A regional education authority is equipping school technology rooms and will buy, by fixed-price tender, a desk-top animatronic kit: two servo-driven eyes on a neck that leans and nods, steered by hand. Pupils aged 14 and up write the control code, then see at once whether a glance or a wink looks alive. Each eye must therefore look sideways and blink on its own.

The kit is passed round, lifted by its head and taken apart. Schools do their own repairs with screwdrivers, so spares should be few and common. They already own Nano-pattern controllers (two pin rows 15.24 mm apart, USB Mini-B), 9 V 6LR61 batteries, and 9 V 3 A adapters with a 5.5 x 2.1 mm plug. Batteries must sit behind a cover that needs a tool. The programming lead must plug in with the electronics covered.

The maker is a small filament-printing workshop with 220 x 220 mm print beds and one assembly bench. There is no money for tooling.

| Need | Target or limit |
|---|---|
| Volume | 200 kits a year |
| Works cost, without batteries | 110 euros at most |
| Packed size, head level, hand control aside | 260 wide x 240 deep x 200 mm high |
| Mass with batteries | 1.0 kg at most |
| Eyeball, to be read from the back row | 60 mm diameter or more |
| Head lean | ±15° or more |
| Head nod | ±9° or more |
| Gaze, each eye | ±25° or more |
| Lids | pupil clear when open, covered when shut; shut within 0.2 s |
| Supply | 9 V; all axes may stall together on the adapter |
| Battery running time | one 45-minute lesson |
| Lifting by the head | no damage |
| Room | indoors, 10 to 35 °C |

---

**What the head asks of the neck**

1. I allow 0.35 kg for the head, with its centre 60 mm ahead of the nod axis and 70 mm above the lean axis. Holding it level takes 0.35 x 9.81 x 0.06 = 0.21 N m. Holding it at 20° of lean takes 0.35 x 9.81 x 0.07 x sin 20° = 0.08 N m.

2. Lifting by the head, with a shock factor of 3 on 0.84 kg, puts 25 N through the neck.

**Six servos, all alike**

3. Each eye needs its own gaze and its own blink. One servo per lid would make eight servos with the neck. At 0.7 A and 5 V each, through a 90% regulator, they would draw 8 x 3.5 / (0.9 x 9) = 3.5 A, more than the 3 A adapter gives. One servo therefore closes both lids of an eye. Six draw 2.6 A. The nod moves the gaze up and down, so the balls only turn sideways.

4. All six are metal-gear micro servos: 0.18 N m at stall, 0.06 N m for long use, 500°/s. Standard servos would suit the neck but add cost, mass and a second spare.

**A neck driven by two links**

5. One micro servo directly on the nod axis stalls at 0.18 N m against the 0.21 N m needed. Instead, two servos lie in a fixed box and push the crossbar through 13 mm cranks and 57.5 mm links. Moved alike, they nod the head; opposed, they lean it.

| Axis, head level | Ratio | Both at stall | Both for long | Needed |
|---|---|---|---|---|
| Nod | 59.8/13 = 4.6 | 1.66 N m | 0.55 N m | 0.21 N m |
| Lean | 41.5/13 = 3.2 | 1.15 N m | 0.38 N m | 0.08 N m |

6. About 70° of crank travel each way gives ±20° of lean or ±11° of nod. At 9° up, the link still acts 7.7 mm from the servo shaft. At 11° it acts at 2.1 mm, close to dead centre, and a stalled servo could push 0.18/0.00211 = 85 N. That sets the end of the nod.

7. A nod rocks each link by up to 4° at the crank and 9° at the crossbar. Ball ends would allow it but cost four bought joints. Flared holes and 0.6 mm of play on each side of the upper eye do the same. At 9.4°, a 3 mm radius needs 3 x sin 9.4° = 0.49 mm.

8. The yoke turns on an 8 mm printed pin between two lugs. A second 8 mm pin carries the crossbar. One M3 screw keeps each pin.

9. A 16 mm square pin joins base, column and box, and stops the neck turning. If the base is held and the level head is pushed back at eye height, the servos and the head's weight give way at (1.66 + 0.21)/0.044 = 42.5 N. At 128.5 mm above the base this bends the pin with 5.5 N m, or about 8 MPa.

**Eyes and lids in one frame**

10. The ball is 67 mm across and the lid shells are 79 mm outside, 2 mm thick. The balls stand 114 mm apart, which leaves 14 mm between the inner pivot screws' heads.

11. The ball turns on a tongue of the frame. Its servo stands behind it, and crank, link and ball form a parallelogram with 13 mm arms, so the eye turns degree for degree with the servo.

12. Both lids turn on the same two screws. A 45° swing of one crank lowers the upper lid 38° and raises the lower one 33°. They stop about 0.6 mm apart, and joint play can widen this slit by 2 mm or so. The lower lid therefore has a lip that reaches 5 mm up behind the upper lid's edge, so 5 - 0.6 - 2 = 2.4 mm still overlap. The lip is wide enough for the pupil at full gaze, and stays more than 2 mm below it when the eye is open. At 500°/s the swing takes 0.09 s unloaded.

**Power and control on one board**

13. Two batteries lie in the base under the board. Each has a fuse and a diode. The adapter has a 3 A resettable fuse and reverse protection. A step-down regulator feeds the servos at 5 V. The controller has its own feed, so USB cannot drive the servos.

14. Servo and battery plugs are keyed. The schools' Nano fits socket rows 15.24 mm apart, and their adapter a 5.5 x 2.1 mm socket. The case has an opening for the USB plug. Two bought thumb-stick modules stand on a loose plate. The eye servos' leads hang in loops behind the head to follow its motion.

**Printing without tools**

15. There are 27 printed shapes and 37 printed pieces. At 200 kits a year a mould for each shape would swallow the cost aim, so all are PLA, which prints cleanly and stays stiff at 35 °C. The board is two-layer FR4.

- Pins, links and rods lie flat, so layers run along them.
- Crank forks print on their sides, so layers run round the fork.
- Frames print on their rear face; the arms flare at 45°.
- Lids stand on one ear in fine layers, for round pivot holes. The ends of the lower lid's lip rise at 45°.
- Eyeballs print open back down, so the layers ring the pupil.
- Screwed joints in printed parts use M3 brass inserts; the eye servos and the stick modules take tapping screws.

The largest piece, the base, is 140 x 173 mm and fits the bed.

**Assembly and repair**

1. Set the inserts. Fit the square pin, column, board and case to the base.
2. Drop the neck servos into their box, screw the lid on, then fit cranks and yoke.
3. Screw the links to the crossbar first, because the eyes later cover these screws. Shoulder screws let them be tightened fully while the links stay free.
4. Build each eye: servos, gaze crank, ball, lids, rods. Screw it to the crossbar from below.
5. Lower the neck on to the square pin, add the head, slide in the long pin and join the links to the cranks.
6. Plug in the leads. Fit batteries, door and sticks.

M3 screws are all tightened to 0.15 N m. For a neck servo, the long pin and two crank screws free the head; three screws then free the box lid.

**Check against the brief**

| Target | Verdict |
|---|---|
| 200 a year | Not shown: no tooling is needed, but print and bench hours for 200 kits are still to be added up |
| Works cost | Not costed; it decided printing, one servo type, shared lid servos and links without ball ends. Open until parts and hours are priced against 110 euros, before the tender |
| Packed size | Met: 217 x 208 x 179 mm over solid parts with lids shut; about 230 x 217 mm over the leads |
| Mass | Estimated at 750 g; heavier prints could bring 840 g; to be weighed |
| Eyeball | Met: 67 mm |
| Lean | Met: ±20° |
| Nod | Met: ±11° in the model; the fixed stop still to be added must leave at least ±9° |
| Gaze | Met: ±28° |
| Lids | Open: met, the upper lid's edge is 37.5 x sin 29° = 18.2 mm up, the pupil's 14.5 mm; from the front, 2 mm stays clear at full gaze. Shut: met, as the lower lid's lip closes the slit and overlaps the upper lid by 2.4 mm even with joint play. Closing time to be tested |
| Supply | Not shown: full stall takes 2.6 A, about all that a 3 A resettable fuse holds at 35 °C, and more than it holds in a warm case. It must give way to one with a higher hold current, then be tested |
| Battery time | To be tested: 1.2 Ah / 0.4 A = 3 h, of which I expect half |
| Lifting | To be tested; by one ball, the tongue sees 25 x 36 / 156 = 5.8 MPa. The pull on the neck links and servo shafts must be calculated first |
| Covered batteries, USB access | Met: screwed door, open notch |
| Room | Not shown: PLA softens at about 55 °C, and a stalled servo puts up to 3.5 W into its printed seat. Warmth there and near the regulator to be worked out and tested |

Weak spots:

- Lean and nod share the cranks' stroke, so both extremes cannot be reached together.
- Near 11° up, a blocked head loads the servo shafts hard, and a head pushed back there hardly turns the servos, so they no longer limit the load on the neck. This stays open: a 10° limit in firmware isn't enough, as pupils write the code and hands push the head. The neck needs a fixed stop short of dead centre, which isn't in the model yet.
- Fresh batteries start three servos at once at full voltage, not six. The firmware therefore wakes the servos one after another.
- Travel is limited only in software.

design.py (build123d, millimetres) builds the pieces and their assembly, and ends with product, the parts list, where each made piece names the folder of its shop programs. Its other words: bodies: what moves as one, the first standing still; joins: how the copies of a body hold; joints: a tree, each at 0 in the pose drawn; loops: pins that close a linkage; cables: drawn only; order: each copy with the way it comes from, and how far; show: about six seconds of the product at work; beside: lies by the product; yearly: how many are made in a year; spec: the ratings, loads, sizes and flows of such a product; drives: what moves each axis; tools: tool points with their payload. Part 1 of 2:

FILE: design.py
"""Animatronic eyes on a two-axis neck: a printed kit with six micro servos."""
from math import cos, hypot, radians, sin, sqrt

from build123d import *

# Right and left are as seen from the front.

# ---- fits of printed pieces
PUSH, RUN = 0.2, 0.3  # clearance on the size: pushed together, running
LEAD = 0.4  # lead-in and bed chamfers
M3_CLEAR, M3_RUN, M3_HEAD_ROOM = 3.4, 3.3, 6.5
INSERT_D, INSERT_L, INSERT_SHORT, INSERT_LONG = 4.0, 4, 3, 6  # M3 heat-set inserts
FLANGE_PILOT, STICK_PILOT = 1.6, 2  # for 2 and 2.5 mm tapping screws
SHOULDER_D, SHOULDER_L = 4, 3  # the links' pivot screws are tightened on their shoulder

# ---- micro servo MG90S; heights from the top of its gear cap
SERVO_L, SERVO_W, SERVO_H = 22.8, 12.2, 28.5
SERVO_CAP, SERVO_OFFSET = 4, 5.5  # height of the cap; from the shaft to the middle of the case
FLANGE_L, FLANGE_T, FLANGE_DOWN, FLANGE_PITCH = 32.2, 2.5, 7.5, 28
SPLINE_D, SPLINE_ROOT, SPLINE_TEETH, SPLINE_H = 4.8, 4.4, 20, 3.5
LEAD_DOWN = 25  # the lead leaves the shaft end of the case here
HORN_HUB, HORN_Z, HORN_TOP, HORN_T, HORN_L, HORN_ROOT, HORN_TIP = 7, 0.5, 4.5, 1.5, 14, 5.5, 4  # the single arm that comes with the servo
HORN_HOLES, HORN_HOLE_PITCH, HORN_SPARE = 6, 2, 2.5  # a crank's pocket also takes an arm that is so much longer
SERVO_STALL, SERVO_RATED, SERVO_SPEED = 0.18, 0.06, 500  # N m at 5 V, and a third of it for long; degrees a second

# ---- base and column
FOOT_D, FOOT_H, FOOT_SINK = 12, 3, 2
FEET = [(s * x, y) for x, y in ((32, -42), (52, 80)) for s in (1, -1)]
BASE_W, BASE_T, BASE_FRONT, BASE_REAR, BASE_NOSE, BASE_FRONT_R, BASE_REAR_R = 140, 10, -65, 108, 50, 25, 30
BASE_Z = FOOT_H - FOOT_SINK
BASE_TOP = BASE_Z + BASE_T
COLUMN_D, COLUMN_H = 50, 26
COLUMN_WALL = 2.4
SQUARE, SQUARE_SINK, SQUARE_WALL = 16, 5, 2.5  # the square pin and its socket

# ---- servo box; its windows, 12 high with the shaft in their middle, take micro servos
BOX_W, BOX_FRONT, BOX_REAR, BOX_R, SHELF_T, LID_T, LID_SINK = 130, -23, 12, 10, 9.4, 3, 1
BOX_Z = BASE_TOP + COLUMN_H
BOX_H = SHELF_T + SERVO_W
BOX_TOP = BOX_Z + BOX_H
SHAFT_X, SHAFT_Y, SHAFT_Z = 26.5, -20.5, BOX_Z + SHELF_T + SERVO_W / 2
WINDOW_W = 18
LID_SCREWS, LID_SEAT_D = [(s * 55.5, -8) for s in (1, -1)], 6
LUG_R, LUG_T, ROLL_Z = 12.5, 7.5, 68.5
PIN_D, PIN_HEAD_D, PIN_HEAD_T, PIN_FLAT, PIN_WALL = 8, 11, 2.5, 0.8, 2.4

# ---- yoke and crossbar
YOKE_W, YOKE_DEEP, YOKE_ARM, YOKE_LOW, YOKE_HIGH, YOKE_R, YOKE_INNER_R, YOKE_HUB, END_PLAY = 62, 18, 7.5, -3.5, 11.5, 14, 4, 8.5, 0.4
PITCH_Y, PITCH_Z = BOX_REAR + LUG_T + END_PLAY + YOKE_DEEP / 2, 95.5
REAR_LUG_Y = PITCH_Y + YOKE_DEEP / 2 + END_PLAY
TAIL_END = REAR_LUG_Y + LUG_T
BARREL_R, BARREL_L = 9.5, YOKE_W - 2 * YOKE_ARM - 2 * END_PLAY
BAR_T, BAR_FRONT, BAR_REAR = 10, -27.8, 50
BAR_W, BAR_SHOULDER, BAR_REAR_W, BAR_R = 144, 6, 64, 3
BAR_WINDOW_W, BAR_WINDOW_Y = 76, (-6, 19)
BAR_Z = PITCH_Z + BARREL_R
BAR_TOP = BAR_Z + BAR_T
BAR_SINK, BAR_GRIP = 1, 6.4  # seat of an eye frame; plastic under its screws' heads

# ---- cranks and neck links; a crank's heights count from the servo's cap
CRANK_R, CRANK_W, CRANK_L, CRANK_BRIDGE, CRANK_EASE = 13, 12, 27, 1.6, 1
CRANK_Z, CRANK_LEG, CRANK_GAP, CRANK_TOP = HORN_TOP - HORN_T, 7.8, 12.5, 15.5
HORN_SEAT, HORN_SEAT_D = 5.5, 5.4  # the horn's screw is sunk under the face that the link sweeps
LINK_W, LINK_T, LINK_Z = 9, 3, 10.4
LINK_X, LINK_SEAT_D, LINK_SEAT, LINK_BOSS_D = 41.5, 7, 1.2, 6
LINK_PLAY = (SHOULDER_L - LINK_T + LINK_SEAT) / 2  # on each side of the upper eye
LINK_Y = SHAFT_Y - LINK_Z
LINK_FOOT, LINK_HEAD = (SHAFT_X + CRANK_R, LINK_Y, SHAFT_Z), (LINK_X, LINK_Y, BAR_Z + BAR_T / 2)
LINK_L = hypot(LINK_HEAD[0] - LINK_FOOT[0], LINK_HEAD[2] - LINK_FOOT[2])
LINK_BOSS_Y = LINK_Y + LINK_T / 2 + LINK_PLAY

# ---- eyes; sizes count from the centre of the right ball, +x outboard
EYE_X, EYE_Y, EYE_Z = 57, -60, 139.5
BALL_R, PUPIL_D, PUPIL_PROUD = 33.5, 29, 0.2
BALL_WALL, BALL_BACK, PUPIL_SEAT = 2, 12, 28
SHELL_R, SHELL_T = 39.5, 2
UPPER_RIM, UPPER_SPAN, LOWER_RIM, LOWER_SPAN = 29, 90, -43, 84  # degrees up from straight ahead
EAR_R, UPPER_EAR, LOWER_EAR = 7.5, (36, 39.2), (39.6, 43)
LID_LUG_R, LID_LUG_END, LID_LUG_W, LID_LUG_WAIST, LID_LUG_CORNER, LID_LUG_EDGE = 17, 21.5, 20, 12, 5, 0.5
UPPER_LUG, LOWER_LUG = 96, -94
LIP_REACH, LIP_ROOT, LIP_W, LIP_GAP, LIP_T = 5, 3, 52, 0.6, 1.6  # the lower lid's lip: above and below the lid's edge, width at its top, clearance to the upper lid
FRAME_T, ARM_X, ARM_TIP, ARM_KNEE, ARM_SINK = 12, (43.4, 48.4), -5, 11, 1
FRAME_Y, FRAME_X = (36, 63), (-38, 28)  # the frame's back bar
TONGUE_W, TONGUE_ROOT, TONGUE_T = 10, 26, 6
STAND_X, STAND_Y, STAND_SCREWS = (-6, 12), 47, (-1.5, 7.5)  # the frame's foot
STAND_Z = BAR_TOP - BAR_SINK - EYE_Z
ROD_W, ROD_T = 7, 2.4
GAZE_SHAFT = (-13.5, 48, -5.7)
GAZE_Z = GAZE_SHAFT[2] - CRANK_LEG - RUN - ROD_T / 2
GAZE_KNEE, GAZE_BOSS_D, GAZE_BOSS_Z = 17, 9, GAZE_Z + ROD_T / 2 + RUN
WEB_LOW, WEB_GAP, WEB_HIGH = -9.6, TONGUE_T / 2 + PUSH, 6.4
BLINK_SHAFT, BLINK_REST = (31.2, 55, 15), 8  # the lid servo; its crank hangs so many degrees to the rear
BLINK_W, BLINK_SEAT, BLINK_HUB, BLINK_GAP, BLINK_TOP, BLINK_BRIDGE = 10, 12, 13.8, 14.8, 17.8, (3.2, 6)
POST_T, POST_END, POST_FRONT = 8, 3, 43  # the lid servo's post
UPPER_KNEE, LOWER_KNEE = (28, 15), (30, -14)
UPPER_ROD_X, LOWER_ROD_X = UPPER_EAR[1] + RUN + ROD_T / 2, LOWER_EAR[1] + RUN + ROD_T / 2
BLINK_PIN = (BLINK_SHAFT[1] + CRANK_R * sin(radians(BLINK_REST)), BLINK_SHAFT[2] - CRANK_R * cos(radians(BLINK_REST)))

# ---- batteries in their bays under the board
BATTERY = (26.5, 48.5, 17.5)  # IEC 6LR61 at its largest, with its studs
STUD_H, STUD_PITCH, SNAP_T = 2.5, 12.7, 2.5
BAY_SINK, BAY_FRONT, BAY_RIB, BAY_PLAY = 8.5, 52, 8, 0.5
BAY_W, BAY_Z = BATTERY[0] + BAY_PLAY, BASE_TOP - BAY_SINK
BAYS_W, BATTERY_X = 2 * BAY_W + BAY_RIB, (BAY_W + BAY_RIB) / 2
FINGER_W, FINGER_Y, FINGER_H = 16, (35, 85), 8  # a slot from below, in which a fingertip pushes the battery out
DOOR_T, DOOR_SLOT = 2.4, 4

# ---- carrier board and its case
BOARD_W, BOARD_D, BOARD_T, BOARD_R, BOARD_Y = 84, 52, 1.6, 2, 76
POST_TOP = BAY_Z + BATTERY[2] + BAY_PLAY
FLOOR_T, FLOOR_ROOM, FLOOR_RIM = 1.2, 2.4, 1.2  # the case's floor lies between the batteries and the solder joints
BOARD_Z = POST_TOP + FLOOR_T + FLOOR_ROOM
BOARD_HOLES, BOARD_HOLE_D, POST_D = [(x, y) for x in (-38, 38) for y in (-22, 22)], 3.2, 8
BOARD_TOP = BOARD_Z + BOARD_T
PITCH, CONTACT_GRIP, WIRE = 2.54, 0.04, 1.2  # pin headers and sockets; leads
NANO_AT, NANO_ROWS, WIFI_ROWS, MODULE_PINS = (-16.5, -2.5), 6 * PITCH, 10 * PITCH, 15  # Arduino Nano; ESP32 DevKit
SOCKET_H, HEADER_H, HEADER_PIN, PIN_SQUARE, PLUG_H, PLUG_KEY = 8.5, 2.5, 6, 0.64, 14, 0.7
NANO_TOP = SOCKET_H + HEADER_H + BOARD_T
ICSP_X, USB_MOUTH, USB_SIZE, USB_PLUG = 7 * PITCH + 1, -22.6, (9, 7.7, 4), (10.6, 8.5)  # from the Nano's middle; USB Mini-B and its plug's moulding
PH_PITCH, PH_END, PH_DEEP, PH_H, PH_MATED, PH_WALL, PH_FLOOR, PH_OFFSET, PH_PIN, PH_KEY = 2, 1.95, 4.5, 6, 8, 0.5, 1.5, 0.55, 0.5, 1.2  # JST PH
SERVO_HEADERS = [(-29.5 + 2 * PITCH * k, 20) for k in range(6)]
STICK_HEADERS, BATTERY_HEADERS = ([(x, y) for y in (16.8, 22.6)] for x in (5.4, 15.6))
SWITCH_AT, SWITCH_SIZE, SWITCH_KNOB, SWITCH_THROW, SWITCH_PITCH, SWITCH_HOLE_D = (26.3, 20), (12.7, 6.6, 6.4), (3.8, 3.8, 9), 2.2, 4.7, 1.85
JACK_Y, JACK_SIZE, JACK_AXIS = 6, (14.4, 9, 11), 6.5  # DC socket 5.5 x 2.1
JACK_LEGS, JACK_HOLE_D = [(-13.7, 0), (-7.7, 0), (-10.7, 4.7)], 1.6  # from its mouth
CASE_WALL, CASE_H, CASE_DECK, CASE_STEP, CASE_EAR, COMB_H, COMB_REAR = 1.6, 18.6, 3.6, 13.6, 3.5, 10, 25.6
CAP_SIZE, CAP_H = (11, 13), 23.6  # over the Nano's programming header
NOTCH_WALL, VENTS_X, VENT_W, VENT_Y = 1.2, [12 + 4.5 * k for k in range(5)], 2, (-20, 6)
CASE_W, CASE_D, PLINTH_WALL = BOARD_W + 2 * (RUN + CASE_WALL), BOARD_D + 2 * (RUN + CASE_WALL), 2.4
DOOR_Y, DOOR_SCREW_Z = BOARD_Y + CASE_D / 2, (BAY_Z + POST_TOP) / 2

# ---- thumb sticks, KY-023 pattern; the plate lies behind the base
PAD_SIZE, PAD_R, PAD_Y, PAD_RECESS, PAD_CHANNEL = (80, 42, 7), 4, 160, 2.5, (20, 4)
STICK_X, STICK_BOARD, STICK_HOLES = 19, (26, 34, 1.6), [(x, y) for x in (-10, 10) for y in (-13.25, 13.25)]
STICK_PIVOT = 9
TIE_AT, TIE_W, TIE_T, TIE_HEAD = (STICK_HEADERS[0][0], 118, 40), 2.5, 1, 4.5  # the cable tie round both ribbons

UP, DOWN, FORE, AFT, EAST, WEST = (0, 0, 1), (0, 0, -1), (0, -1, 0), (0, 1, 0), (1, 0, 0), (-1, 0, 0)
ON, UNDER = (Align.CENTER, Align.CENTER, Align.MIN), (Align.CENTER, Align.CENTER, Align.MAX)
SIDES = (1, -1)


def around(r, angle):
    """(y, z) at radius r from the lid axis, angle degrees up from straight ahead."""
    return -r * cos(radians(angle)), r * sin(radians(angle))


def block(x, y, z, mode=Mode.ADD):
    """A box between two values on each axis."""
    with Locations((min(x), min(y), min(z))):
        Box(abs(x[1] - x[0]), abs(y[1] - y[0]), abs(z[1] - z[0]), align=Align.MIN, mode=mode)


def about(middle, size):
    return middle - size / 2, middle + size / 2


def bore(at, out, d, depth, lead=0):
    """A hole from a face whose normal is out, with a lead-in."""
    with Locations(Plane(at, z_dir=out)):
        Cylinder(d / 2, depth, align=UNDER, mode=Mode.SUBTRACT)
        if lead:
            Cone(d / 2, d / 2 + lead, lead, align=UNDER, mode=Mode.SUBTRACT)


def pin_bore(at, out, d, depth, top):
    """A bore that is printed lying: its side toward top rises at 45 degrees to a short bridge."""
    r, roof = d / 2, d / 2 + RUN
    bore(at, out, d, depth, LEAD)
    with BuildSketch(Plane(at, x_dir=top, z_dir=out)) as gable:
        Polygon((0, 0), (r / sqrt(2), -r / sqrt(2)), (roof, roof - r * sqrt(2)), (roof, r * sqrt(2) - roof), (r / sqrt(2), r / sqrt(2)), align=None)
    extrude(gable.sketch, -depth, mode=Mode.SUBTRACT)


def insert_seat(at, out, reach=0, length=INSERT_L):
    """The hole of a heat-set insert, with room for the melt and for a screw that goes in by reach."""
    bore(at, out, INSERT_D, length + 1)
    if reach > length:
        bore(at, out, M3_CLEAR, reach + 1)


def strap(points, width):
    """The outline of a flat link through these points, with round ends."""
    with BuildSketch() as outline:
        for a, b in zip(points, points[1:]):
            SlotArc(Edge.make_line(a, b), width)
    return outline.sketch


def spline_outline():
    with BuildSketch() as outline:
        Polygon(*[around((SPLINE_ROOT if k % 2 else SPLINE_D) / 2, -180 * k / SPLINE_TEETH) for k in range(2 * SPLINE_TEETH)], align=None)
    return outline.sketch


def horn_outline(play=0):
    with BuildSketch() as outline:
        Circle((HORN_HUB + play) / 2)
        Polygon((0, -(HORN_ROOT + play) / 2), (HORN_L, -(HORN_TIP + play) / 2), (HORN_L, (HORN_TIP + play) / 2), (0, (HORN_ROOT + play) / 2), align=None)
        with Locations((HORN_L, 0)):
            Circle((HORN_TIP + play) / 2)
    return outline.sketch


def plug_outline(pins, key=0, play=0):
    """A row of contacts along x; a JR plug's two bevelled edges are its key."""
    with BuildSketch() as outline:
        Rectangle(pins * PITCH + play, PITCH + play)
        if key:
            chamfer(outline.vertices().group_by(Axis.Y)[0], key)
    return outline.sketch


def ph_length(pins):
    return (pins - 1) * PH_PITCH + 2 * PH_END


def box_outline():
    with BuildSketch() as outline:
        with Locations((0, (BOX_FRONT + BOX_REAR) / 2)):
            Rectangle(BOX_W, BOX_REAR - BOX_FRONT)
        fillet(outline.vertices().group_by(Axis.Y)[0], BOX_R)
    return outline.sketch


def square_socket(top, depth):
    """The socket of the square pin, with a lead-in at its top."""
    side = SQUARE + PUSH
    block(about(0, side), about(0, side), (top - depth, top), Mode.SUBTRACT)
    loft([Plane.XY.offset(z) * Face.make_rect(w, w) for z, w in ((top - LEAD, side), (top, side + 2 * LEAD))], mode=Mode.SUBTRACT)


# ================================================================ base and neck
def make_base():
    half, shoulder = BASE_W / 2, BASE_FRONT + (BASE_W - BASE_NOSE) / 2
    with BuildPart() as base:
        with BuildSketch() as plan:
            Polygon((BASE_NOSE / 2, BASE_FRONT), (half, shoulder), (half, BASE_REAR), (-half, BASE_REAR), (-half, shoulder), (-BASE_NOSE / 2, BASE_FRONT), align=None)
            front = [v for v in plan.vertices() if v.Y < 0]
            fillet(front, BASE_FRONT_R)
            fillet(plan.vertices().group_by(Axis.Y)[-1], BASE_REAR_R)
        extrude(amount=BASE_T)
        chamfer(base.edges().group_by(Axis.Z)[0], LEAD)
        for x, y in FEET:
            bore((x, y, 0), DOWN, FOOT_D + 1, FOOT_SINK)
        square_socket(BASE_T, SQUARE_SINK)
        bore((0, 0, 0), DOWN, M3_HEAD_ROOM, BASE_T - SQUARE_SINK - SQUARE_WALL)
        bore((0, 0, 0), DOWN, M3_CLEAR, BASE_T)
        # the plinth under the board's case
        floor, top = BASE_T - BAY_SINK, POST_TOP - BASE_Z
        with BuildSketch(Plane((0, BOARD_Y, BASE_T))):
            Rectangle(CASE_W, CASE_D)
            Rectangle(CASE_W - 2 * PLINTH_WALL, CASE_D - 2 * PLINTH_WALL, mode=Mode.SUBTRACT)
        extrude(amount=top - BASE_T)
        # two battery bays in it with level floors, open to the rear, and the rib that the door is screwed to
        block(about(0, BAYS_W), (BOARD_Y - CASE_D / 2, BAY_FRONT), (BASE_T, top))
        block(about(0, BAYS_W), (BAY_FRONT, BASE_REAR), (floor, top), Mode.SUBTRACT)
        block(about(0, BAY_RIB), (BAY_FRONT, DOOR_Y), (floor, top))
        insert_seat((0, DOOR_Y, DOOR_SCREW_Z - BASE_Z), AFT)
        with BuildSketch():
            with Locations(*[(s * BATTERY_X, sum(FINGER_Y) / 2) for s in SIDES]):
                RectangleRounded(FINGER_W, FINGER_Y[1] - FINGER_Y[0], FINGER_W / 4)
        extrude(amount=FINGER_H, mode=Mode.SUBTRACT)
        # posts of the board
        for x, y in BOARD_HOLES:
            with Locations((x, BOARD_Y + y, BASE_T)):
                Cylinder(POST_D / 2, top - BASE_T, align=ON)
            insert_seat((x, BOARD_Y + y, top), UP)
    return base.part


def make_battery_door():
    """It shuts both bays; z = 0 lies on the rib, and the snaps' leads leave by two slots."""
    high = POST_TOP - BAY_Z - RUN
    with BuildPart() as door:
        with BuildSketch():
            RectangleRounded(BAYS_W - 2 * RUN, high, 1)
            with Locations(*[(s * BATTERY_X, high / 2) for s in SIDES]):
                SlotOverall(high + 2 * DOOR_SLOT, DOOR_SLOT, rotation=90, mode=Mode.SUBTRACT)
        extrude(amount=DOOR_T)
        chamfer(door.edges().group_by(Axis.Z)[0], LEAD)
        bore((0, 0, DOOR_T), UP, M3_CLEAR, DOOR_T)
    return door.part


def make_square_pin():
    """It ends level with the box's rim, so that the lid is screwed down flat on its end and its insert."""
    length = BOX_TOP - BASE_TOP + SQUARE_SINK
    with BuildPart() as pin:
        Box(SQUARE, SQUARE, length, align=ON)
        chamfer(pin.edges(), 2 * LEAD)
        insert_seat((0, 0, 0), DOWN, length=INSERT_LONG)
        insert_seat((0, 0, length), UP, length=INSERT_LONG)
    return pin.part


def make_column():
    with BuildPart() as column:
        Cylinder(COLUMN_D / 2, COLUMN_H, align=ON)
        with BuildSketch():  # hollow from below, with four ribs to the pin's sleeve
            Circle(COLUMN_D / 2 - COLUMN_WALL)
            Rectangle(SQUARE + 2 * COLUMN_WALL, SQUARE + 2 * COLUMN_WALL, mode=Mode.SUBTRACT)
            with PolarLocations(0, 2, angular_range=180):
                Rectangle(COLUMN_D, COLUMN_WALL, mode=Mode.SUBTRACT)
        extrude(amount=COLUMN_H - COLUMN_WALL, mode=Mode.SUBTRACT)
        square_socket(COLUMN_H, COLUMN_H)
    return column.part


def make_servo_box():
    axis = ROLL_Z - BOX_Z
    with BuildPart() as box:
        extrude(box_outline(), BOX_H)
        block(about(0, 2 * LUG_R), (BOX_REAR, TAIL_END), (0, SHELF_T))  # the tail under the lugs
        for y in (BOX_REAR, REAR_LUG_Y):
            with BuildSketch(Plane.XZ.offset(-y)):
                with Locations((0, axis)):
                    Circle(LUG_R)
                    Rectangle(2 * LUG_R, axis, align=(Align.CENTER, Align.MAX))
            extrude(amount=-LUG_T)
        pin_bore((0, TAIL_END, axis), AFT, PIN_D + PUSH, TAIL_END - BOX_REAR - PIN_WALL, UP)
        bore((0, BOX_REAR, axis), FORE, M3_CLEAR, LUG_T)
        square_socket(BOX_H, BOX_H)
        deep = (SHELF_T, BOX_H)
        for s in SIDES:
            middle, inner = s * (SHAFT_X + SERVO_OFFSET), SHAFT_X - (SERVO_W + PUSH) / 2
            block((s * inner, s * (inner + WINDOW_W)), (BOX_FRONT, SHAFT_Y + SERVO_CAP), deep, Mode.SUBTRACT)
            # pockets for the case, the flange and the lead
            block(about(middle, SERVO_L + RUN), (SHAFT_Y + SERVO_CAP - PUSH, SHAFT_Y + SERVO_H + RUN), deep, Mode.SUBTRACT)
            block(about(middle, FLANGE_L + 1), about(SHAFT_Y + FLANGE_DOWN + FLANGE_T / 2, FLANGE_T + RUN), deep, Mode.SUBTRACT)
            block((s * (LUG_R + 1), s * (inner + 1)), (SHAFT_Y + LEAD_DOWN - 3, BOX_REAR), (SHELF_T + 2, BOX_H), Mode.SUBTRACT)
        for x, y in LID_SCREWS:
            insert_seat((x, y, BOX_H), UP)
    return box.part


def make_box_lid():
    with BuildPart() as lid:
        extrude(box_outline(), LID_T)
        chamfer(lid.edges().group_by(Axis.Z)[0], RUN)
        for x, y in LID_SCREWS + [(0, 0)]:
            bore((x, y, LID_T), UP, M3_CLEAR, LID_T)
            bore((x, y, LID_T), UP, LID_SEAT_D, LID_SINK)
    return lid.part


def make_pin(length):
    """A headed pin with a flat to lie on while it is printed; the head bears on z = 0."""
    with BuildPart() as pin:
        Cylinder(PIN_D / 2, length, align=UNDER)
        chamfer(pin.edges().group_by(Axis.Z)[0], LEAD)
        Cylinder(PIN_HEAD_D / 2, PIN_HEAD_T, align=ON)
        block((PIN_D / 2 - PIN_FLAT, PIN_HEAD_D), about(0, PIN_HEAD_D), (-length, PIN_HEAD_T), Mode.SUBTRACT)
        insert_seat((0, 0, -length), DOWN)
    return pin.part


def make_roll_pin():
    return make_pin(TAIL_END - BOX_REAR - PIN_WALL)


def make_pitch_pin():
    return make_pin(YOKE_W - PIN_WALL)


def make_yoke():
    """About the roll axis."""
    axis, half = PITCH_Z - ROLL_Z, YOKE_W / 2
    with BuildPart() as yoke:
        with BuildSketch(Plane.XZ) as front:
            with Locations((0, YOKE_LOW)):
                Rectangle(YOKE_W, axis - YOKE_LOW, align=(Align.CENTER, Align.MIN))
            fillet(front.vertices().group_by(Axis.Y)[0], YOKE_R)
            with Locations((0, YOKE_HIGH)):
                RectangleRounded(YOKE_W - 2 * YOKE_ARM, 2 * axis, YOKE_INNER_R, align=(Align.CENTER, Align.MIN), mode=Mode.SUBTRACT)
            Circle(YOKE_HUB)
        extrude(amount=YOKE_DEEP / 2, both=True)
        with Locations(*[Plane((s * (half - YOKE_ARM / 2), 0, axis), z_dir=EAST) for s in SIDES]):
            Cylinder(YOKE_DEEP / 2, YOKE_ARM)
        for s in SIDES:
            bore((0, s * YOKE_DEEP / 2, 0), (0, s, 0), PIN_D + RUN, YOKE_DEEP / 2, LEAD)
        pin_bore((-half, 0, axis), WEST, PIN_D + PUSH, YOKE_W - PIN_WALL, AFT)
        bore((half, 0, axis), EAST, M3_CLEAR, YOKE_ARM)
    return yoke.part


def make_crossbar():
    """Its underside lies on z = 0."""
    half = BAR_W / 2
    with BuildPart() as bar:
        with BuildSketch() as plan:
            Polygon((half, BAR_FRONT), (half, BAR_SHOULDER), (BAR_REAR_W / 2, BAR_REAR), (-BAR_REAR_W / 2, BAR_REAR), (-half, BAR_SHOULDER), (-half, BAR_FRONT), align=None)
            fillet(plan.vertices(), BAR_R)
            with Locations((0, sum(BAR_WINDOW_Y) / 2)):
                RectangleRounded(BAR_WINDOW_W, BAR_WINDOW_Y[1] - BAR_WINDOW_Y[0], BAR_R, mode=Mode.SUBTRACT)
        extrude(amount=BAR_T)
        with BuildSketch(Plane.YZ):
            with Locations((PITCH_Y, -BARREL_R)):
                Circle(BARREL_R)
                Rectangle(2 * BARREL_R, BARREL_R, align=(Align.CENTER, Align.MIN))
        extrude(amount=BARREL_L / 2, both=True)
        for s in SIDES:
            pin_bore((s * BARREL_L / 2, PITCH_Y, -BARREL_R), (s, 0, 0), PIN_D + RUN, BARREL_L / 2, DOWN)
            # a low cone on which the link's eye rocks
            rise = BAR_FRONT - LINK_BOSS_Y
            with Locations(Plane((s * LINK_X, BAR_FRONT, BAR_T / 2), z_dir=FORE)):
                Cone(LINK_BOSS_D / 2 + rise, LINK_BOSS_D / 2, rise, align=ON)
            insert_seat((s * LINK_X, LINK_BOSS_Y, BAR_T / 2), FORE)
            # seat and screws of an eye frame
            block((s * (EYE_X + STAND_X[0] - PUSH / 2), s * (EYE_X + STAND_X[1] + PUSH / 2)), (EYE_Y + STAND_Y - PUSH / 2, EYE_Y + FRAME_Y[1] + PUSH / 2), (BAR_T - BAR_SINK, BAR_T), Mode.SUBTRACT)
            for x in STAND_SCREWS:
                at = (s * (EYE_X + x), EYE_Y + (STAND_Y + FRAME_Y[1]) / 2, 0)
                bore(at, DOWN, M3_HEAD_ROOM, BAR_T - BAR_SINK - BAR_GRIP)
                bore(at, DOWN, M3_CLEAR, BAR_T)
    return bar.part


def leg_outline(start):
    """A crank's leg from its eye to the outer end: round above the eye, and bevelled below, where it lies on the print bed."""
    r = CRANK_W / 2
    bevel = r * (2 - sqrt(2))
    with BuildSketch() as leg:
        Polygon((start, r), (start, 0), (start - r, 0), (start - r, bevel - r), (start - r + bevel, -r), (CRANK_L, -r), (CRANK_L, r), align=None)
        with Locations((start, 0)):
            Circle(r)
    return leg.sketch


def horn_pocket(face, seat):
    """The pocket of the stock horn, the seat of its centre screw under face, and the bore for the crank pin's tip, which stops short of the horn."""
    extrude(horn_outline(PUSH), HORN_TOP, dir=UP, mode=Mode.SUBTRACT)
    block((HORN_L, HORN_L + HORN_TIP / 2 + HORN_SPARE), about(0, HORN_TIP + PUSH), (0, HORN_TOP), Mode.SUBTRACT)
    bore((0, 0, face), UP, HORN_SEAT_D, face - seat)
    bore((0, 0, face), UP, 2.8, face)
    bore((CRANK_R, 0, CRANK_LEG), UP, M3_RUN, CRANK_LEG, RUN)


def make_crank_right():
    """A fork on the servo's horn; the link leaves it toward +y."""
    r = CRANK_W / 2
    with BuildPart() as crank:
        extrude(Plane.XY.offset(CRANK_Z) * leg_outline(0), CRANK_LEG - CRANK_Z, dir=UP)
        extrude(Plane.XY.offset(CRANK_GAP) * leg_outline(CRANK_R + 1), CRANK_TOP - CRANK_GAP, dir=UP)
        # the rear leg is eased, and the bridge lies low, where the link passes at full lift
        block((CRANK_R + r, CRANK_L), (CRANK_BRIDGE - r, r), (CRANK_LEG - CRANK_EASE, CRANK_LEG), Mode.SUBTRACT)
        block((CRANK_R + LINK_W / 2 - 1, CRANK_L), (-r, CRANK_BRIDGE - r), (CRANK_LEG, CRANK_GAP))
        chamfer(crank.edges().filter_by(Axis.Y).group_by(Axis.Z)[-1].sort_by(Axis.X)[-1], 2 * LEAD)
        horn_pocket(CRANK_LEG, HORN_SEAT)
        bore((CRANK_R, 0, CRANK_TOP), UP, INSERT_D, CRANK_TOP - CRANK_GAP)
    return crank.part


def make_crank_left():
    return mirror(make_crank_right(), Plane.XZ)


def make_neck_link():
    """Both eyes flare, so that the link rocks on its screws when the head nods."""
    with BuildPart() as link:
        extrude(strap([(0, 0), (LINK_L, 0)], LINK_W), LINK_T / 2, both=True)
        bore((LINK_L, 0, LINK_T / 2), UP, LINK_SEAT_D, LINK_SEAT)
        for x, face, d in ((0, LINK_T / 2, M3_CLEAR), (LINK_L, LINK_T / 2 - LINK_SEAT, SHOULDER_D + 2 * PUSH)):
            bore((x, 0, face), UP, d, LINK_T, LEAD)
            bore((x, 0, -LINK_T / 2), DOWN, d, LINK_T, LEAD)
    return link.part


# ================================================================ eyes
def make_frame_right():
    half = FRAME_T / 2
    gx, gy, gz = GAZE_SHAFT
    bx, by, bz = BLINK_SHAFT
    post_face, servo_z = bx - FLANGE_DOWN - FLANGE_T, bz - SERVO_OFFSET
    with BuildPart() as frame:
        with BuildSketch():
            with Locations((FRAME_X[0], FRAME_Y[0])):
                Rectangle(post_face - FRAME_X[0], FRAME_Y[1] - FRAME_Y[0], align=Align.MIN)
            # the arms run back from the lid pivots, then inward at 45 degrees
            run = FRAME_Y[0] - ARM_KNEE
            outer = ARM_KNEE + ARM_X[1] - ARM_X[0] - 2
            for s, root in ((1, post_face), (-1, FRAME_X[1])):
                arm = [(ARM_X[0], ARM_TIP), (ARM_X[1], ARM_TIP), (ARM_X[1], outer), (root, outer + ARM_X[1] - root), (root, FRAME_Y[0] + 2), (ARM_X[0] - run, FRAME_Y[0] + 2), (ARM_X[0] - run, FRAME_Y[0]), (ARM_X[0], ARM_KNEE)]
                Polygon(*[(s * x, y) for x, y in arm][::s], align=None)
        extrude(amount=half, both=True)
        chamfer(frame.edges().group_by(Axis.Y)[0], 2 * LEAD)
        for s in SIDES:
            bore((s * ARM_X[1], 0, 0), (s, 0, 0), M3_HEAD_ROOM, ARM_SINK)
            bore((s * ARM_X[1], 0, 0), (s, 0, 0), INSERT_D, ARM_X[1] - ARM_X[0])
        # tongue with the ball's pivot
        with BuildSketch():
            Polygon((TONGUE_W / 2, 0), (TONGUE_ROOT / 2, FRAME_Y[0]), (-TONGUE_ROOT / 2, FRAME_Y[0]), (-TONGUE_W / 2, 0), align=None)
            Circle(TONGUE_W / 2)
        extrude(amount=TONGUE_T / 2, both=True)
        bore((0, 0, -TONGUE_T / 2), DOWN, M3_RUN, TONGUE_T, LEAD)
        # foot
        block(STAND_X, (STAND_Y, FRAME_Y[1]), (STAND_Z, -half))
        chamfer(frame.edges().group_by(Axis.Z)[0], LEAD)
        for x in STAND_SCREWS:
            insert_seat((x, (STAND_Y + FRAME_Y[1]) / 2, STAND_Z), DOWN, 12 - BAR_GRIP)
        # seat of the gaze servo, shaft down
        middle, ledge = gx - SERVO_OFFSET, gz + FLANGE_DOWN
        block(about(middle, SERVO_L + RUN), about(gy, SERVO_W + RUN), (-half, half), Mode.SUBTRACT)
        block(about(middle, FLANGE_L + 1), about(gy, SERVO_W + RUN), (ledge, half), Mode.SUBTRACT)
        for x in about(middle, FLANGE_PITCH):
            bore((x, gy, ledge), UP, FLANGE_PILOT, ledge + half)
        # seat of the lid servo, shaft outboard; it is open to the rear, so that the servo slides in sideways with its lead on
        front, jaws = by - (SERVO_W + RUN) / 2, about(servo_z, SERVO_L + RUN)
        block((post_face - POST_T, post_face), (POST_FRONT, FRAME_Y[1]), about(servo_z, FLANGE_PITCH + 2 * POST_END))
        block((bx - SERVO_H - 1, post_face), (front, FRAME_Y[1]), jaws, Mode.SUBTRACT)
        chamfer([e for e in frame.edges().group_by(Axis.Y)[-1].filter_by(Axis.X) if min(abs(e.center().Z - z) for z in jaws) < 0.01], LEAD)
        for z in about(servo_z, FLANGE_PITCH):
            bore((post_face, by, z), EAST, FLANGE_PILOT, POST_T - 1)
    return frame.part


def make_frame_left():
    return mirror(make_frame_right(), Plane.YZ)


def make_eyeball_right():
    """A shell, open at the back, with two webs that take the frame's tongue between them; the lower one carries the pivot and the link's pin."""
    inner = BALL_R - BALL_WALL
    with BuildPart() as ball:
        with BuildSketch():
            Circle(BALL_R)
            with Locations((0, BALL_BACK)):
                Rectangle(BALL_R, BALL_R + BALL_BACK, align=(Align.MIN, Align.MAX), mode=Mode.INTERSECT)
        revolve(axis=Axis.Y)
        with BuildPart(mode=Mode.SUBTRACT):
            Sphere(inner, rotation=(90, 0, 0))
            block(about(0, 2 * BALL_R), (-BALL_R, BALL_WALL - PUPIL_SEAT), about(0, 2 * BALL_R), Mode.SUBTRACT)
            for web in ((WEB_LOW, -WEB_GAP), (WEB_GAP, WEB_HIGH)):
                block(about(0, 2 * BALL_R), (-BALL_R, BALL_BACK), web, Mode.SUBTRACT)
        bore((0, -BALL_R, 0), FORE, PUPIL_D + PUSH, BALL_R - PUPIL_SEAT)
        chamfer([e for e in ball.edges().group_by(Axis.Y)[-1].filter_by(Axis.X) if abs(abs(e.center().Z) - WEB_GAP) < 0.1], LEAD)
        bore((0, 0, WEB_LOW), DOWN, M3_RUN, WEB_HIGH - WEB_LOW)
        with BuildSketch(Plane((-CRANK_R, 0, GAZE_BOSS_Z))):  # the link's boss runs out to the open back
            Circle(GAZE_BOSS_D / 2)
            Rectangle(GAZE_BOSS_D, BALL_BACK, align=(Align.CENTER, Align.MIN))
        extrude(amount=WEB_LOW - GAZE_BOSS_Z)
        for x, z in ((0, WEB_LOW), (-CRANK_R, GAZE_BOSS_Z)):  # two inserts, and the screwdriver's ways to them under the lower lid
            insert_seat((x, 0, z), DOWN)
            bore((x, 0, -BALL_R), DOWN, M3_HEAD_ROOM + 1, BALL_R + z - 1)
    return ball.part


def make_eyeball_left():
    return mirror(make_eyeball_right(), Plane.YZ)


def make_pupil():
    """A cap of the ball's own curve, about the ball's centre."""
    with BuildPart() as pupil:
        with BuildSketch():
            Circle(BALL_R + PUPIL_PROUD)
            with Locations((0, -PUPIL_SEAT)):
                Rectangle(PUPIL_D / 2, BALL_R, align=(Align.MIN, Align.MAX), mode=Mode.INTERSECT)
        revolve(axis=Axis.Y)
        chamfer(pupil.edges().filter_by(GeomType.CIRCLE).sort_by(Axis.Y)[-1], LEAD)
    return pupil.part


def lug_outline():
    """A lid's lug, along -x from the pivot."""
    with BuildSketch() as lug:
        Polygon((-LID_LUG_END, LID_LUG_W / 2), (-LID_LUG_END, -LID_LUG_W / 2), (-EAR_R / 2, -LID_LUG_WAIST / 2), (-EAR_R / 2, LID_LUG_WAIST / 2), align=None)
        fillet(lug.vertices().group_by(Axis.X)[0], LID_LUG_CORNER)
        Circle(EAR_R)
    return lug.sketch


def make_lid(first, span, lug_angle, ear):
    """A wedge of a spherical shell from first, span degrees upward, with an ear and a lug at each end."""
    with BuildPart() as lid:
        with BuildSketch(Plane((0, 0, 0), x_dir=EAST, z_dir=(0, *around(1, first + 90)))):
            Circle(SHELL_R)
            Rectangle(2 * SHELL_R, SHELL_R, align=(Align.CENTER, Align.MAX), mode=Mode.INTERSECT)
        revolve(axis=Axis((0, 0, 0), WEST), revolution_arc=span)
        with BuildPart() as lugs:
            extrude(Plane.YZ * lug_outline().rotate(Axis.Z, -lug_angle), ear[1], both=True)
            chamfer(lugs.edges().group_by(Axis.X)[0] + lugs.edges().group_by(Axis.X)[-1], LID_LUG_EDGE)
        Sphere(SHELL_R - SHELL_T, rotation=(0, 90, 0), mode=Mode.SUBTRACT)
        Box(2 * ear[1], 3 * SHELL_R, 3 * SHELL_R, mode=Mode.INTERSECT)
        for s in SIDES:
            if ear is LOWER_EAR:  # room for the upper lid's ear
                bore((s * ear[0], 0, 0), (s, 0, 0), 2 * EAR_R + 1, ear[0])
            else:
                with Locations(Plane((s * ear[0], 0, 0), z_dir=(s, 0, 0))):
                    Cylinder(EAR_R, ear[1] - ear[0] - LID_LUG_EDGE, align=ON)
            bore((s * ear[1], 0, 0), (s, 0, 0), M3_RUN, ear[1], RUN)
            bore((s * ear[1], *around(LID_LUG_R, lug_angle)), (s, 0, 0), INSERT_D, INSERT_L + 0.5)
    return lid.part


def make_upper_lid():
    return make_lid(UPPER_RIM, UPPER_SPAN, UPPER_LUG, UPPER_EAR)


def make_lower_lid():
    """Its lip reaches up behind the edge of the shut upper lid; the lip's ends rise at 45 degrees, as the lid is printed on an ear."""
    lip_r, wide = SHELL_R - SHELL_T - LIP_GAP, LIP_W / 2 + LIP_REACH
    with BuildPart() as lid:
        add(make_lid(LOWER_RIM - LOWER_SPAN, LOWER_SPAN, LOWER_LUG, LOWER_EAR))
        with BuildPart():
            for r, top in ((SHELL_R - SHELL_T / 2, 0), (lip_r, LIP_REACH)):  # the root, sunk into the shell, and the lip
                with BuildPart():
                    with BuildSketch(Plane((0, 0, 0), x_dir=EAST, z_dir=(0, *around(1, LOWER_RIM)))):
                        Polygon((wide + LIP_ROOT, -LIP_ROOT), (wide - top, top), (top - wide, top), (-wide - LIP_ROOT, -LIP_ROOT), align=None)
                    extrude(amount=SHELL_R)
                    Sphere(r, rotation=(0, 90, 0), mode=Mode.INTERSECT)
            Sphere(lip_r - LIP_T, rotation=(0, 90, 0), mode=Mode.SUBTRACT)
    return lid.part


def make_rod(points):
    """Its first eye runs on a shoulder screw, its last on the crank's pin."""
    with BuildPart() as rod:
        extrude(strap(points, ROD_W), ROD_T / 2, both=True)
        for (x, y), d in ((points[0], SHOULDER_D + RUN), (points[-1], M3_RUN)):
            bore((x, y, ROD_T / 2), UP, d, ROD_T, RUN)
    return rod.part


def make_upper_rod():
    return make_rod([around(LID_LUG_R, UPPER_LUG), UPPER_KNEE, BLINK_PIN])


def make_lower_rod():
    return make_rod([around(LID_LUG_R, LOWER_LUG), LOWER_KNEE, BLINK_PIN])


def make_gaze_link():
    return make_rod([(-CRANK_R, 0), (-CRANK_R, GAZE_KNEE), (GAZE_SHAFT[0] - CRANK_R, GAZE_SHAFT[1])])


def make_lid_crank():
    """A fork on the servo's horn that takes both rods on one pin."""
    with BuildPart() as crank:
        extrude(Plane.XY.offset(CRANK_Z) * strap([(0, 0), (CRANK_R, 0)], BLINK_W), CRANK_LEG - CRANK_Z, dir=UP)
        with Locations((0, 0, CRANK_LEG)):
            Cylinder(BLINK_W / 2, BLINK_HUB - CRANK_LEG, align=ON)
        block(BLINK_BRIDGE, (-BLINK_W / 4, BLINK_W / 4), (CRANK_LEG, BLINK_GAP))
        with BuildSketch(Plane.XY.offset(BLINK_GAP)):
            with Locations((CRANK_R, 0)):
                Circle(BLINK_W / 2)
                Rectangle(CRANK_R - BLINK_BRIDGE[0], BLINK_W, align=(Align.MAX, Align.CENTER))
        extrude(amount=BLINK_TOP - BLINK_GAP)
        horn_pocket(BLINK_HUB, BLINK_SEAT)
        bore((CRANK_R, 0, BLINK_TOP), UP, INSERT_D, BLINK_TOP - BLINK_GAP)
    return crank.part


# ================================================================ electrics
def make_carrier_board():
    with BuildPart() as board:
        with BuildSketch():
            RectangleRounded(BOARD_W, BOARD_D, BOARD_R)
            with Locations(*BOARD_HOLES):
                Circle(BOARD_HOLE_D / 2, mode=Mode.SUBTRACT)
            with Locations(SWITCH_AT), GridLocations(SWITCH_PITCH, 0, 3, 1):
                Circle(SWITCH_HOLE_D / 2, mode=Mode.SUBTRACT)
            with Locations((CASE_W / 2, JACK_Y)), Locations(*JACK_LEGS):
                Circle(JACK_HOLE_D / 2, mode=Mode.SUBTRACT)
        extrude(amount=BOARD_T)
    return board.part

def make_board_case():
    """A hood over the controller and the regulator, and a low deck at the rear, from which the plugs and the switch stand up. It stands on the board's corners, z = 0."""
    w, d, under = CASE_W / 2, CASE_D / 2, CASE_DECK - CASE_WALL
    cap_x = NANO_AT[0] + ICSP_X
    comb = (SERVO_HEADERS[0][0] - PITCH - LEAD, SERVO_HEADERS[-1][0] + PITCH + LEAD)
    with BuildPart() as case:
        for wall, mode in ((0, Mode.ADD), (CASE_WALL, Mode.SUBTRACT)):
            block(about(0, CASE_W - 2 * wall), about(0, CASE_D - 2 * wall), (0, CASE_DECK - wall), mode)
            block(about(0, CASE_W - 2 * wall), (wall - d, CASE_STEP - wall), (0, CASE_H - wall), mode)
            block(about(cap_x, CAP_SIZE[0] - 2 * wall), about(NANO_AT[1], CAP_SIZE[1] - 2 * wall), (0, CAP_H - wall), mode)
        for x, y in BOARD_HOLES:  # an ear at each corner; those in front lie in a notch of the hood
            sx, sy = x / abs(x), y / abs(y)
            block((x - sx * (CASE_EAR + NOTCH_WALL), sx * w), (y - sy * (CASE_EAR + NOTCH_WALL), sy * d), (0, CASE_DECK if sy > 0 else CASE_H))
            block((x - sx * CASE_EAR, sx * w), (y - sy * CASE_EAR, sy * d), (CASE_DECK, CASE_H), Mode.SUBTRACT)
            bore((x, y, CASE_DECK), UP, M3_CLEAR, CASE_DECK)
        # a well for each JR servo plug, which takes it only with its bevels to the right, and leads it to the pins
        block(comb, (CASE_STEP, COMB_REAR), (CASE_DECK, COMB_H))
        for place in SERVO_HEADERS:
            well = Plane((*place, 0), x_dir=AFT, z_dir=UP)
            extrude(well * plug_outline(3, PLUG_KEY + RUN / 2, RUN), COMB_H, dir=UP, mode=Mode.SUBTRACT)
            block(about(place[0], PITCH + 2 * RUN), about(place[1], 3 * PITCH + 2 * RUN), (0, HEADER_H + RUN), Mode.SUBTRACT)
        chamfer([e for e in case.edges().filter_by_position(Axis.Z, COMB_H - 0.01, COMB_H + 0.01)
                 if abs(e.center().Y - SERVO_HEADERS[0][1]) < 2 * PITCH and comb[0] + 1 < e.center().X < comb[1] - 1], LEAD)
        # openings for the JST PH headers and the switch
        rows = (CASE_STEP + RUN, STICK_HEADERS[1][1] + PH_DEEP / 2 + RUN)
        block((STICK_HEADERS[0][0] - ph_length(5) / 2 - RUN, BATTERY_HEADERS[0][0] + ph_length(2) / 2 + RUN), rows, (under, CASE_DECK), Mode.SUBTRACT)
        block((BATTERY_HEADERS[0][0], SWITCH_AT[0] + SWITCH_SIZE[0] / 2 + RUN), about(SWITCH_AT[1], SWITCH_SIZE[1] + 2 * RUN), (under, CASE_DECK), Mode.SUBTRACT)
        # the moulding of a USB Mini-B plug goes in up to the Nano's socket
        block((-w, NANO_AT[0] + USB_MOUTH + 1), about(NANO_AT[1], USB_PLUG[0] + 2), (NANO_TOP + (USB_SIZE[2] - USB_PLUG[1]) / 2 - 1, CASE_H), Mode.SUBTRACT)
        block((w - CASE_WALL, w), about(JACK_Y, JACK_SIZE[1] + 2 * RUN), (0, JACK_SIZE[2] + RUN), Mode.SUBTRACT)  # DC socket
        for x in VENTS_X:  # vents over the regulator
            block(about(x, VENT_W), VENT_Y, (CASE_H - CASE_WALL, CASE_H), Mode.SUBTRACT)
    return case.part


def make_case_floor():
    """A tray under the board, which lies on its four corner blocks, inside its rim."""
    seat = FLOOR_T + FLOOR_ROOM
    with BuildPart() as tray:
        Box(CASE_W, CASE_D, seat + FLOOR_RIM, align=ON)
        chamfer(tray.edges().group_by(Axis.Z)[0], LEAD)
        block(about(0, CASE_W - 2 * CASE_WALL), about(0, CASE_D - 2 * CASE_WALL), (FLOOR_T, seat + FLOOR_RIM), Mode.SUBTRACT)
        chamfer(tray.faces().sort_by(Axis.Z)[-1].inner_wires()[0].edges(), LEAD)
        for x, y in BOARD_HOLES:
            block(about(x, POST_D + 1), about(y, POST_D + 1), (FLOOR_T, seat))
            bore((x, y, seat), UP, M3_CLEAR, seat)
    return tray.part


def make_stick_plate():
    with BuildPart() as plate:
        with BuildSketch():
            RectangleRounded(*PAD_SIZE[:2], PAD_R)
        extrude(amount=PAD_SIZE[2])
        chamfer(plate.edges().group_by(Axis.Z)[0], LEAD)
        # a channel from end to end leaves two rails for the modules to stand on
        block(about(0, PAD_SIZE[0]), about(0, PAD_CHANNEL[0]), (PAD_SIZE[2] - PAD_CHANNEL[1], PAD_SIZE[2]), Mode.SUBTRACT)
        for s in SIDES:
            with BuildSketch(Plane((s * STICK_X, 0, PAD_SIZE[2]))):  # room for the solder joints
                Rectangle(STICK_BOARD[0] - 12, STICK_BOARD[1] - 1)
            extrude(amount=-PAD_RECESS, mode=Mode.SUBTRACT)
            for x, y in STICK_HOLES:
                bore((s * STICK_X + x, y, PAD_SIZE[2]), UP, STICK_PILOT, PAD_SIZE[2])
    return plate.part


# ================================================================ bought parts
def make_screw(d, length, head_d, head_h, point=0.35):
    """A pan head with a cross recess."""
    with BuildPart() as screw:
        with BuildSketch(Plane.XZ):
            with BuildLine():
                Polyline((0.29 * head_d, head_h), (0, head_h), (0, -length), (max(d / 2 - point, 0.2), -length), (d / 2, point - length), (d / 2, 0), (head_d / 2, 0), (head_d / 2, 0.42 * head_h))
                TangentArc((head_d / 2, 0.42 * head_h), (0.29 * head_d, head_h), tangent=(0, 1))
            make_face()
        revolve(axis=Axis.Z)
        for plane in (Plane.XZ, Plane.YZ):
            with BuildSketch(plane):
                Polygon((-d / 2, head_h), (-d / 6, 0.35 * head_h), (d / 6, 0.35 * head_h), (d / 2, head_h), align=None)
            extrude(amount=d / 8, both=True, mode=Mode.SUBTRACT)
    return screw.part


def make_shoulder_screw():
    with BuildPart() as screw:
        add(make_screw(3, SHOULDER_L + INSERT_L, 5.6, 2.4))
        Cylinder(SHOULDER_D / 2, SHOULDER_L, align=UNDER)
    return screw.part


def make_insert(length):
    with BuildPart() as insert:
        Cylinder(INSERT_D / 2, length, align=UNDER)
        bore((0, 0, 0), UP, 3, length)
    return insert.part


def make_foot():
    with BuildPart() as foot:
        Cone(FOOT_D / 2 - 1, FOOT_D / 2, FOOT_H, align=UNDER)
    return foot.part


def make_servo():
    """The case; the shaft points along +z from the cap at z = 0, and the long end lies toward +x."""
    with BuildPart() as servo:
        block(about(SERVO_OFFSET, SERVO_L), about(0, SERVO_W), (-SERVO_H, -SERVO_CAP))
        fillet(servo.edges().filter_by(Axis.Z), 0.8)
        block(about(SERVO_OFFSET, FLANGE_L), about(0, SERVO_W), (-FLANGE_DOWN - FLANGE_T, -FLANGE_DOWN))
        with BuildSketch():
            Circle(SERVO_W / 2 - 0.4)
            SlotArc(Edge.make_line((0, 0), (6.5, 0)), 5.5)
        extrude(amount=-SERVO_CAP)
        for x in about(SERVO_OFFSET, FLANGE_PITCH):
            bore((x, 0, -FLANGE_DOWN), UP, 2.1, FLANGE_T)
        for x in about(SERVO_OFFSET, FLANGE_L - 1.4):
            block(about(x, 1.6), about(0, 1.1), (-FLANGE_DOWN - FLANGE_T, -FLANGE_DOWN), Mode.SUBTRACT)
        bore((0, 0, 0), UP, SPLINE_D + 0.05, SERVO_CAP)
    return servo.part


def make_servo_shaft():
    with BuildPart() as shaft:
        Cylinder(SPLINE_D / 2, SERVO_CAP, align=UNDER)
        extrude(spline_outline(), SPLINE_H, dir=UP)
        bore((0, 0, SPLINE_H), UP, 2.5, 5)
    return shaft.part


def make_horn():
    with BuildPart() as horn:
        extrude(Plane.XY.offset(HORN_TOP - HORN_T) * horn_outline(), HORN_T, dir=UP)
        with Locations((0, 0, HORN_Z)):
            Cylinder(HORN_HUB / 2, HORN_TOP - HORN_Z, align=ON)
        extrude(spline_outline(), SPLINE_H, dir=UP, mode=Mode.SUBTRACT)
        bore((0, 0, HORN_TOP), UP, 2.7, HORN_TOP)
        for k in range(HORN_HOLES):
            bore((HORN_L - k * HORN_HOLE_PITCH, 0, HORN_TOP), UP, 0.9, HORN_T)
    return horn.part


def make_header(pins):
    with BuildPart() as header:
        Box(pins * PITCH, PITCH, HEADER_H, align=ON)
        with GridLocations(PITCH, 0, pins, 1):
            Box(PIN_SQUARE, PIN_SQUARE, HEADER_H + HEADER_PIN, align=ON)
    return header.part


def make_socket(pins, height, key=0):
    """A row of female contacts, open at z = 0."""
    with BuildPart() as socket:
        extrude(plug_outline(pins, key), height, dir=UP)
        with GridLocations(PITCH, 0, pins, 1):
            Box(PIN_SQUARE - CONTACT_GRIP, PIN_SQUARE - CONTACT_GRIP, HEADER_PIN + 0.5, align=ON, mode=Mode.SUBTRACT)
    return socket.part


def make_ph_header(pins):
    """JST PH: a shroud round the pins, with a keyway in one wall."""
    with BuildPart() as header:
        Box(ph_length(pins), PH_DEEP, PH_H, align=ON)
        block(about(0, ph_length(pins) - 2 * PH_WALL), about(0, PH_DEEP - 2 * PH_WALL), (PH_FLOOR, PH_H), Mode.SUBTRACT)
        block(about(0, PH_KEY + PUSH), (0, PH_DEEP / 2), (PH_FLOOR, PH_H), Mode.SUBTRACT)
        with Locations((0, PH_OFFSET)), GridLocations(PH_PITCH, 0, pins, 1):
            Box(PH_PIN, PH_PIN, PH_H - PH_WALL, align=ON)
    return header.part


def make_ph_plug(pins):
    """Its housing, as it sits in the header."""
    with BuildPart() as plug:
        block(about(0, ph_length(pins) - 2 * PH_WALL - PUSH), about(0, PH_DEEP - 2 * PH_WALL - PUSH), (PH_FLOOR, PH_MATED))
        block(about(0, PH_KEY), (0, PH_DEEP / 2), (PH_FLOOR, PH_MATED))
        block(about(0, ph_length(pins)), about(0, PH_DEEP), (PH_MATED - 1, PH_MATED))
        with Locations((0, PH_OFFSET)), GridLocations(PH_PITCH, 0, pins, 1):
            Box(PH_PIN - CONTACT_GRIP, PH_PIN - CONTACT_GRIP, PH_H, align=ON, mode=Mode.SUBTRACT)
    return plug.part


def make_jack():
    """The mouth of the DC socket lies at x = 0 and faces +x."""
    length, width, high = JACK_SIZE
    with BuildPart() as jack:
        block((-3.5, 0), about(0, width), (0, high))
        block((-length, 0), about(0, width), (0, JACK_AXIS))
        with Locations(Plane((0, 0, JACK_AXIS), z_dir=EAST)):
            Cylinder(4, length - 0.7, align=UNDER)
            Cylinder(3.15, 9.5, align=UNDER, mode=Mode.SUBTRACT)
        with Locations(Plane((-1.5, 0, JACK_AXIS), z_dir=EAST)):
            Cylinder(1, 9, align=UNDER)
    return jack.part


def make_cable_tie():
    """Drawn shut round two ribbons that lie on each other and run along z."""
    with BuildPart() as tie:
        with BuildSketch():
            RectangleRounded(5 * WIRE + 2 * TIE_T, 2 * WIRE + 2 * TIE_T, TIE_T + WIRE / 2)
            RectangleRounded(5 * WIRE, 2 * WIRE, WIRE / 2, mode=Mode.SUBTRACT)
        extrude(amount=TIE_W / 2, both=True)
        block(about(0, TIE_HEAD), (WIRE + TIE_T / 2, WIRE + TIE_HEAD), about(0, TIE_HEAD))
    return tie.part


def make_controller():
    """Arduino Nano with its pin rows, its USB socket and its upright programming header; z = 0 is the top of the sockets."""
    deck = HEADER_H + BOARD_T
    with BuildPart() as nano:
        block(about(0, 43.2), about(0, 17.8), (HEADER_H, deck))
        with GridLocations(0, NANO_ROWS, 1, 2):
            Box(MODULE_PINS * PITCH, PITCH, HEADER_H, align=ON)
        with GridLocations(PITCH, NANO_ROWS, MODULE_PINS, 2):
            Box(PIN_SQUARE, PIN_SQUARE, HEADER_PIN, align=UNDER)
        block((USB_MOUTH, USB_MOUTH + USB_SIZE[0]), about(0, USB_SIZE[1]), (deck, deck + USB_SIZE[2]))
        block((USB_MOUTH, USB_MOUTH + 6), about(0, USB_SIZE[1] - 0.8), about(deck + USB_SIZE[2] / 2, USB_SIZE[2] - 0.9), Mode.SUBTRACT)
        with Locations((ICSP_X, 0, deck)):
            Box(2 * PITCH, 3 * PITCH, HEADER_H, align=ON)
            with GridLocations(PITCH, PITCH, 2, 3):
                Box(PIN_SQUARE, PIN_SQUARE, HEADER_H + HEADER_PIN, align=ON)
        block(about(8, 3.5), about(0, 6), (deck, deck + 2))
        with Locations((-4, 0, deck)):
            Box(7, 7, 1, rotation=(0, 0, 45), align=ON)
    return nano.part


def make_switch():
    with BuildPart() as switch:
        Box(*SWITCH_SIZE, align=ON)
        with Locations((SWITCH_THROW / 2, 0, SWITCH_SIZE[2])):
            Box(*SWITCH_KNOB, align=ON)
    return switch.part


def make_battery():
    """Lying flat, its studs toward +y."""
    can = BATTERY[1] - STUD_H
    with BuildPart() as battery:
        block(about(0, BATTERY[0]), (0, can), (0, BATTERY[2]))
        fillet(battery.edges().filter_by(Axis.Y), 2)
        with Locations(*[Plane((x, can, BATTERY[2] / 2), z_dir=AFT) for x in about(0, STUD_PITCH)]):
            Cylinder(3, STUD_H, align=ON)
    return battery.part


def make_battery_snap():
    with BuildPart() as snap:
        with BuildSketch(Plane.XY.offset(STUD_H)):
            SlotOverall(25, 12)
        extrude(amount=SNAP_T)
        with Locations(*[(x, 0, 0.5) for x in about(0, STUD_PITCH)]):
            Cylinder(4, STUD_H - 0.5, align=ON)
            Cylinder(3 - CONTACT_GRIP / 2, STUD_H - 0.5, align=ON, mode=Mode.SUBTRACT)
    return snap.part


def make_stick_module():
    """Board, gimbal box, two potentiometers, the push button and the angled pin row."""
    w, d, t = STICK_BOARD
    with BuildPart() as module:
        Box(w, d, t, align=ON)
        for x, y in STICK_HOLES:
            bore((x, y, t), UP, 3.2, t)
        block(about(0, 15), about(0, 15), (t, t + 10))
        block((7.5, 10.5), about(0, 9), (t, t + 8.5))
        block(about(0, 9), (7.5, 10.5), (t, t + 8.5))
        for out in (EAST, AFT):
            with Locations(Plane(Vector(out) * 10.5 + Vector(0, 0, t + 5), z_dir=out)):
                Cylinder(2, 0.6, align=ON)
        block((-12.5, -7.5), about(0, 6), (t, t + 4))
        block(about(0, 5 * PITCH), (-d / 2, HEADER_H - d / 2), (t, t + PITCH))
        with Locations((0, -d / 2, t + PITCH / 2)):
            with GridLocations(PITCH, 0, 5, 1):
                Box(PIN_SQUARE, HEADER_PIN, PIN_SQUARE, align=(Align.CENTER, Align.MAX, Align.CENTER))
        with Locations((0, 0, STICK_PIVOT)):
            Sphere(4.05, mode=Mode.SUBTRACT)
            Cone(2, 4.2, 3, align=ON, mode=Mode.SUBTRACT)
    return module.part


def make_stick():
    """Ball, stem, dome and thumb cap, about the pivot."""
    with BuildPart() as stick:
        with BuildSketch(Plane.XZ):
            Circle(13.5)
            Circle(12.3, mode=Mode.SUBTRACT)
            with Locations((0, 5)):
                Rectangle(14, 9, align=Align.MIN, mode=Mode.INTERSECT)
            Circle(4)
            Rectangle(1.5, 13, align=Align.MIN)
            with Locations((0, 11)):
                Rectangle(4.5, 8, align=Align.MIN)
            with Locations((0, 20)):
                Ellipse(10, 2.5)
            Rectangle(20, 60, align=(Align.MIN, Align.CENTER), mode=Mode.INTERSECT)
        revolve(axis=Axis.Z)
    return stick.part


# ================================================================ places
def flip(s, p):
    return (s * p[0], p[1], p[2])


def eye(s, x=0, y=0, z=0):
    """A point of the right (1) or left (-1) eye."""
    return (s * (EYE_X + x), EYE_Y + y, EYE_Z + z)


def at(point, z_dir=UP, x_dir=None):
    return Location(Plane(point, x_dir=x_dir, z_dir=z_dir))


def on_board(point, z=0, turn=0):
    return Location((point[0], BOARD_Y + point[1], BOARD_TOP + z), (0, 0, turn))


# each servo's cap, with x along its crank: neck right and left, gaze right and left, lids right and left
NECK = [at((s * SHAFT_X, SHAFT_Y, SHAFT_Z), FORE, (s, 0, 0)) for s in SIDES]
GAZE = [at(eye(s, *GAZE_SHAFT), DOWN, (-s, 0, 0)) for s in SIDES]
BLINK = [at(eye(s, *BLINK_SHAFT), (s, 0, 0), (0, sin(radians(BLINK_REST)), -cos(radians(BLINK_REST)))) for s in SIDES]
CRANKS = NECK + GAZE + BLINK
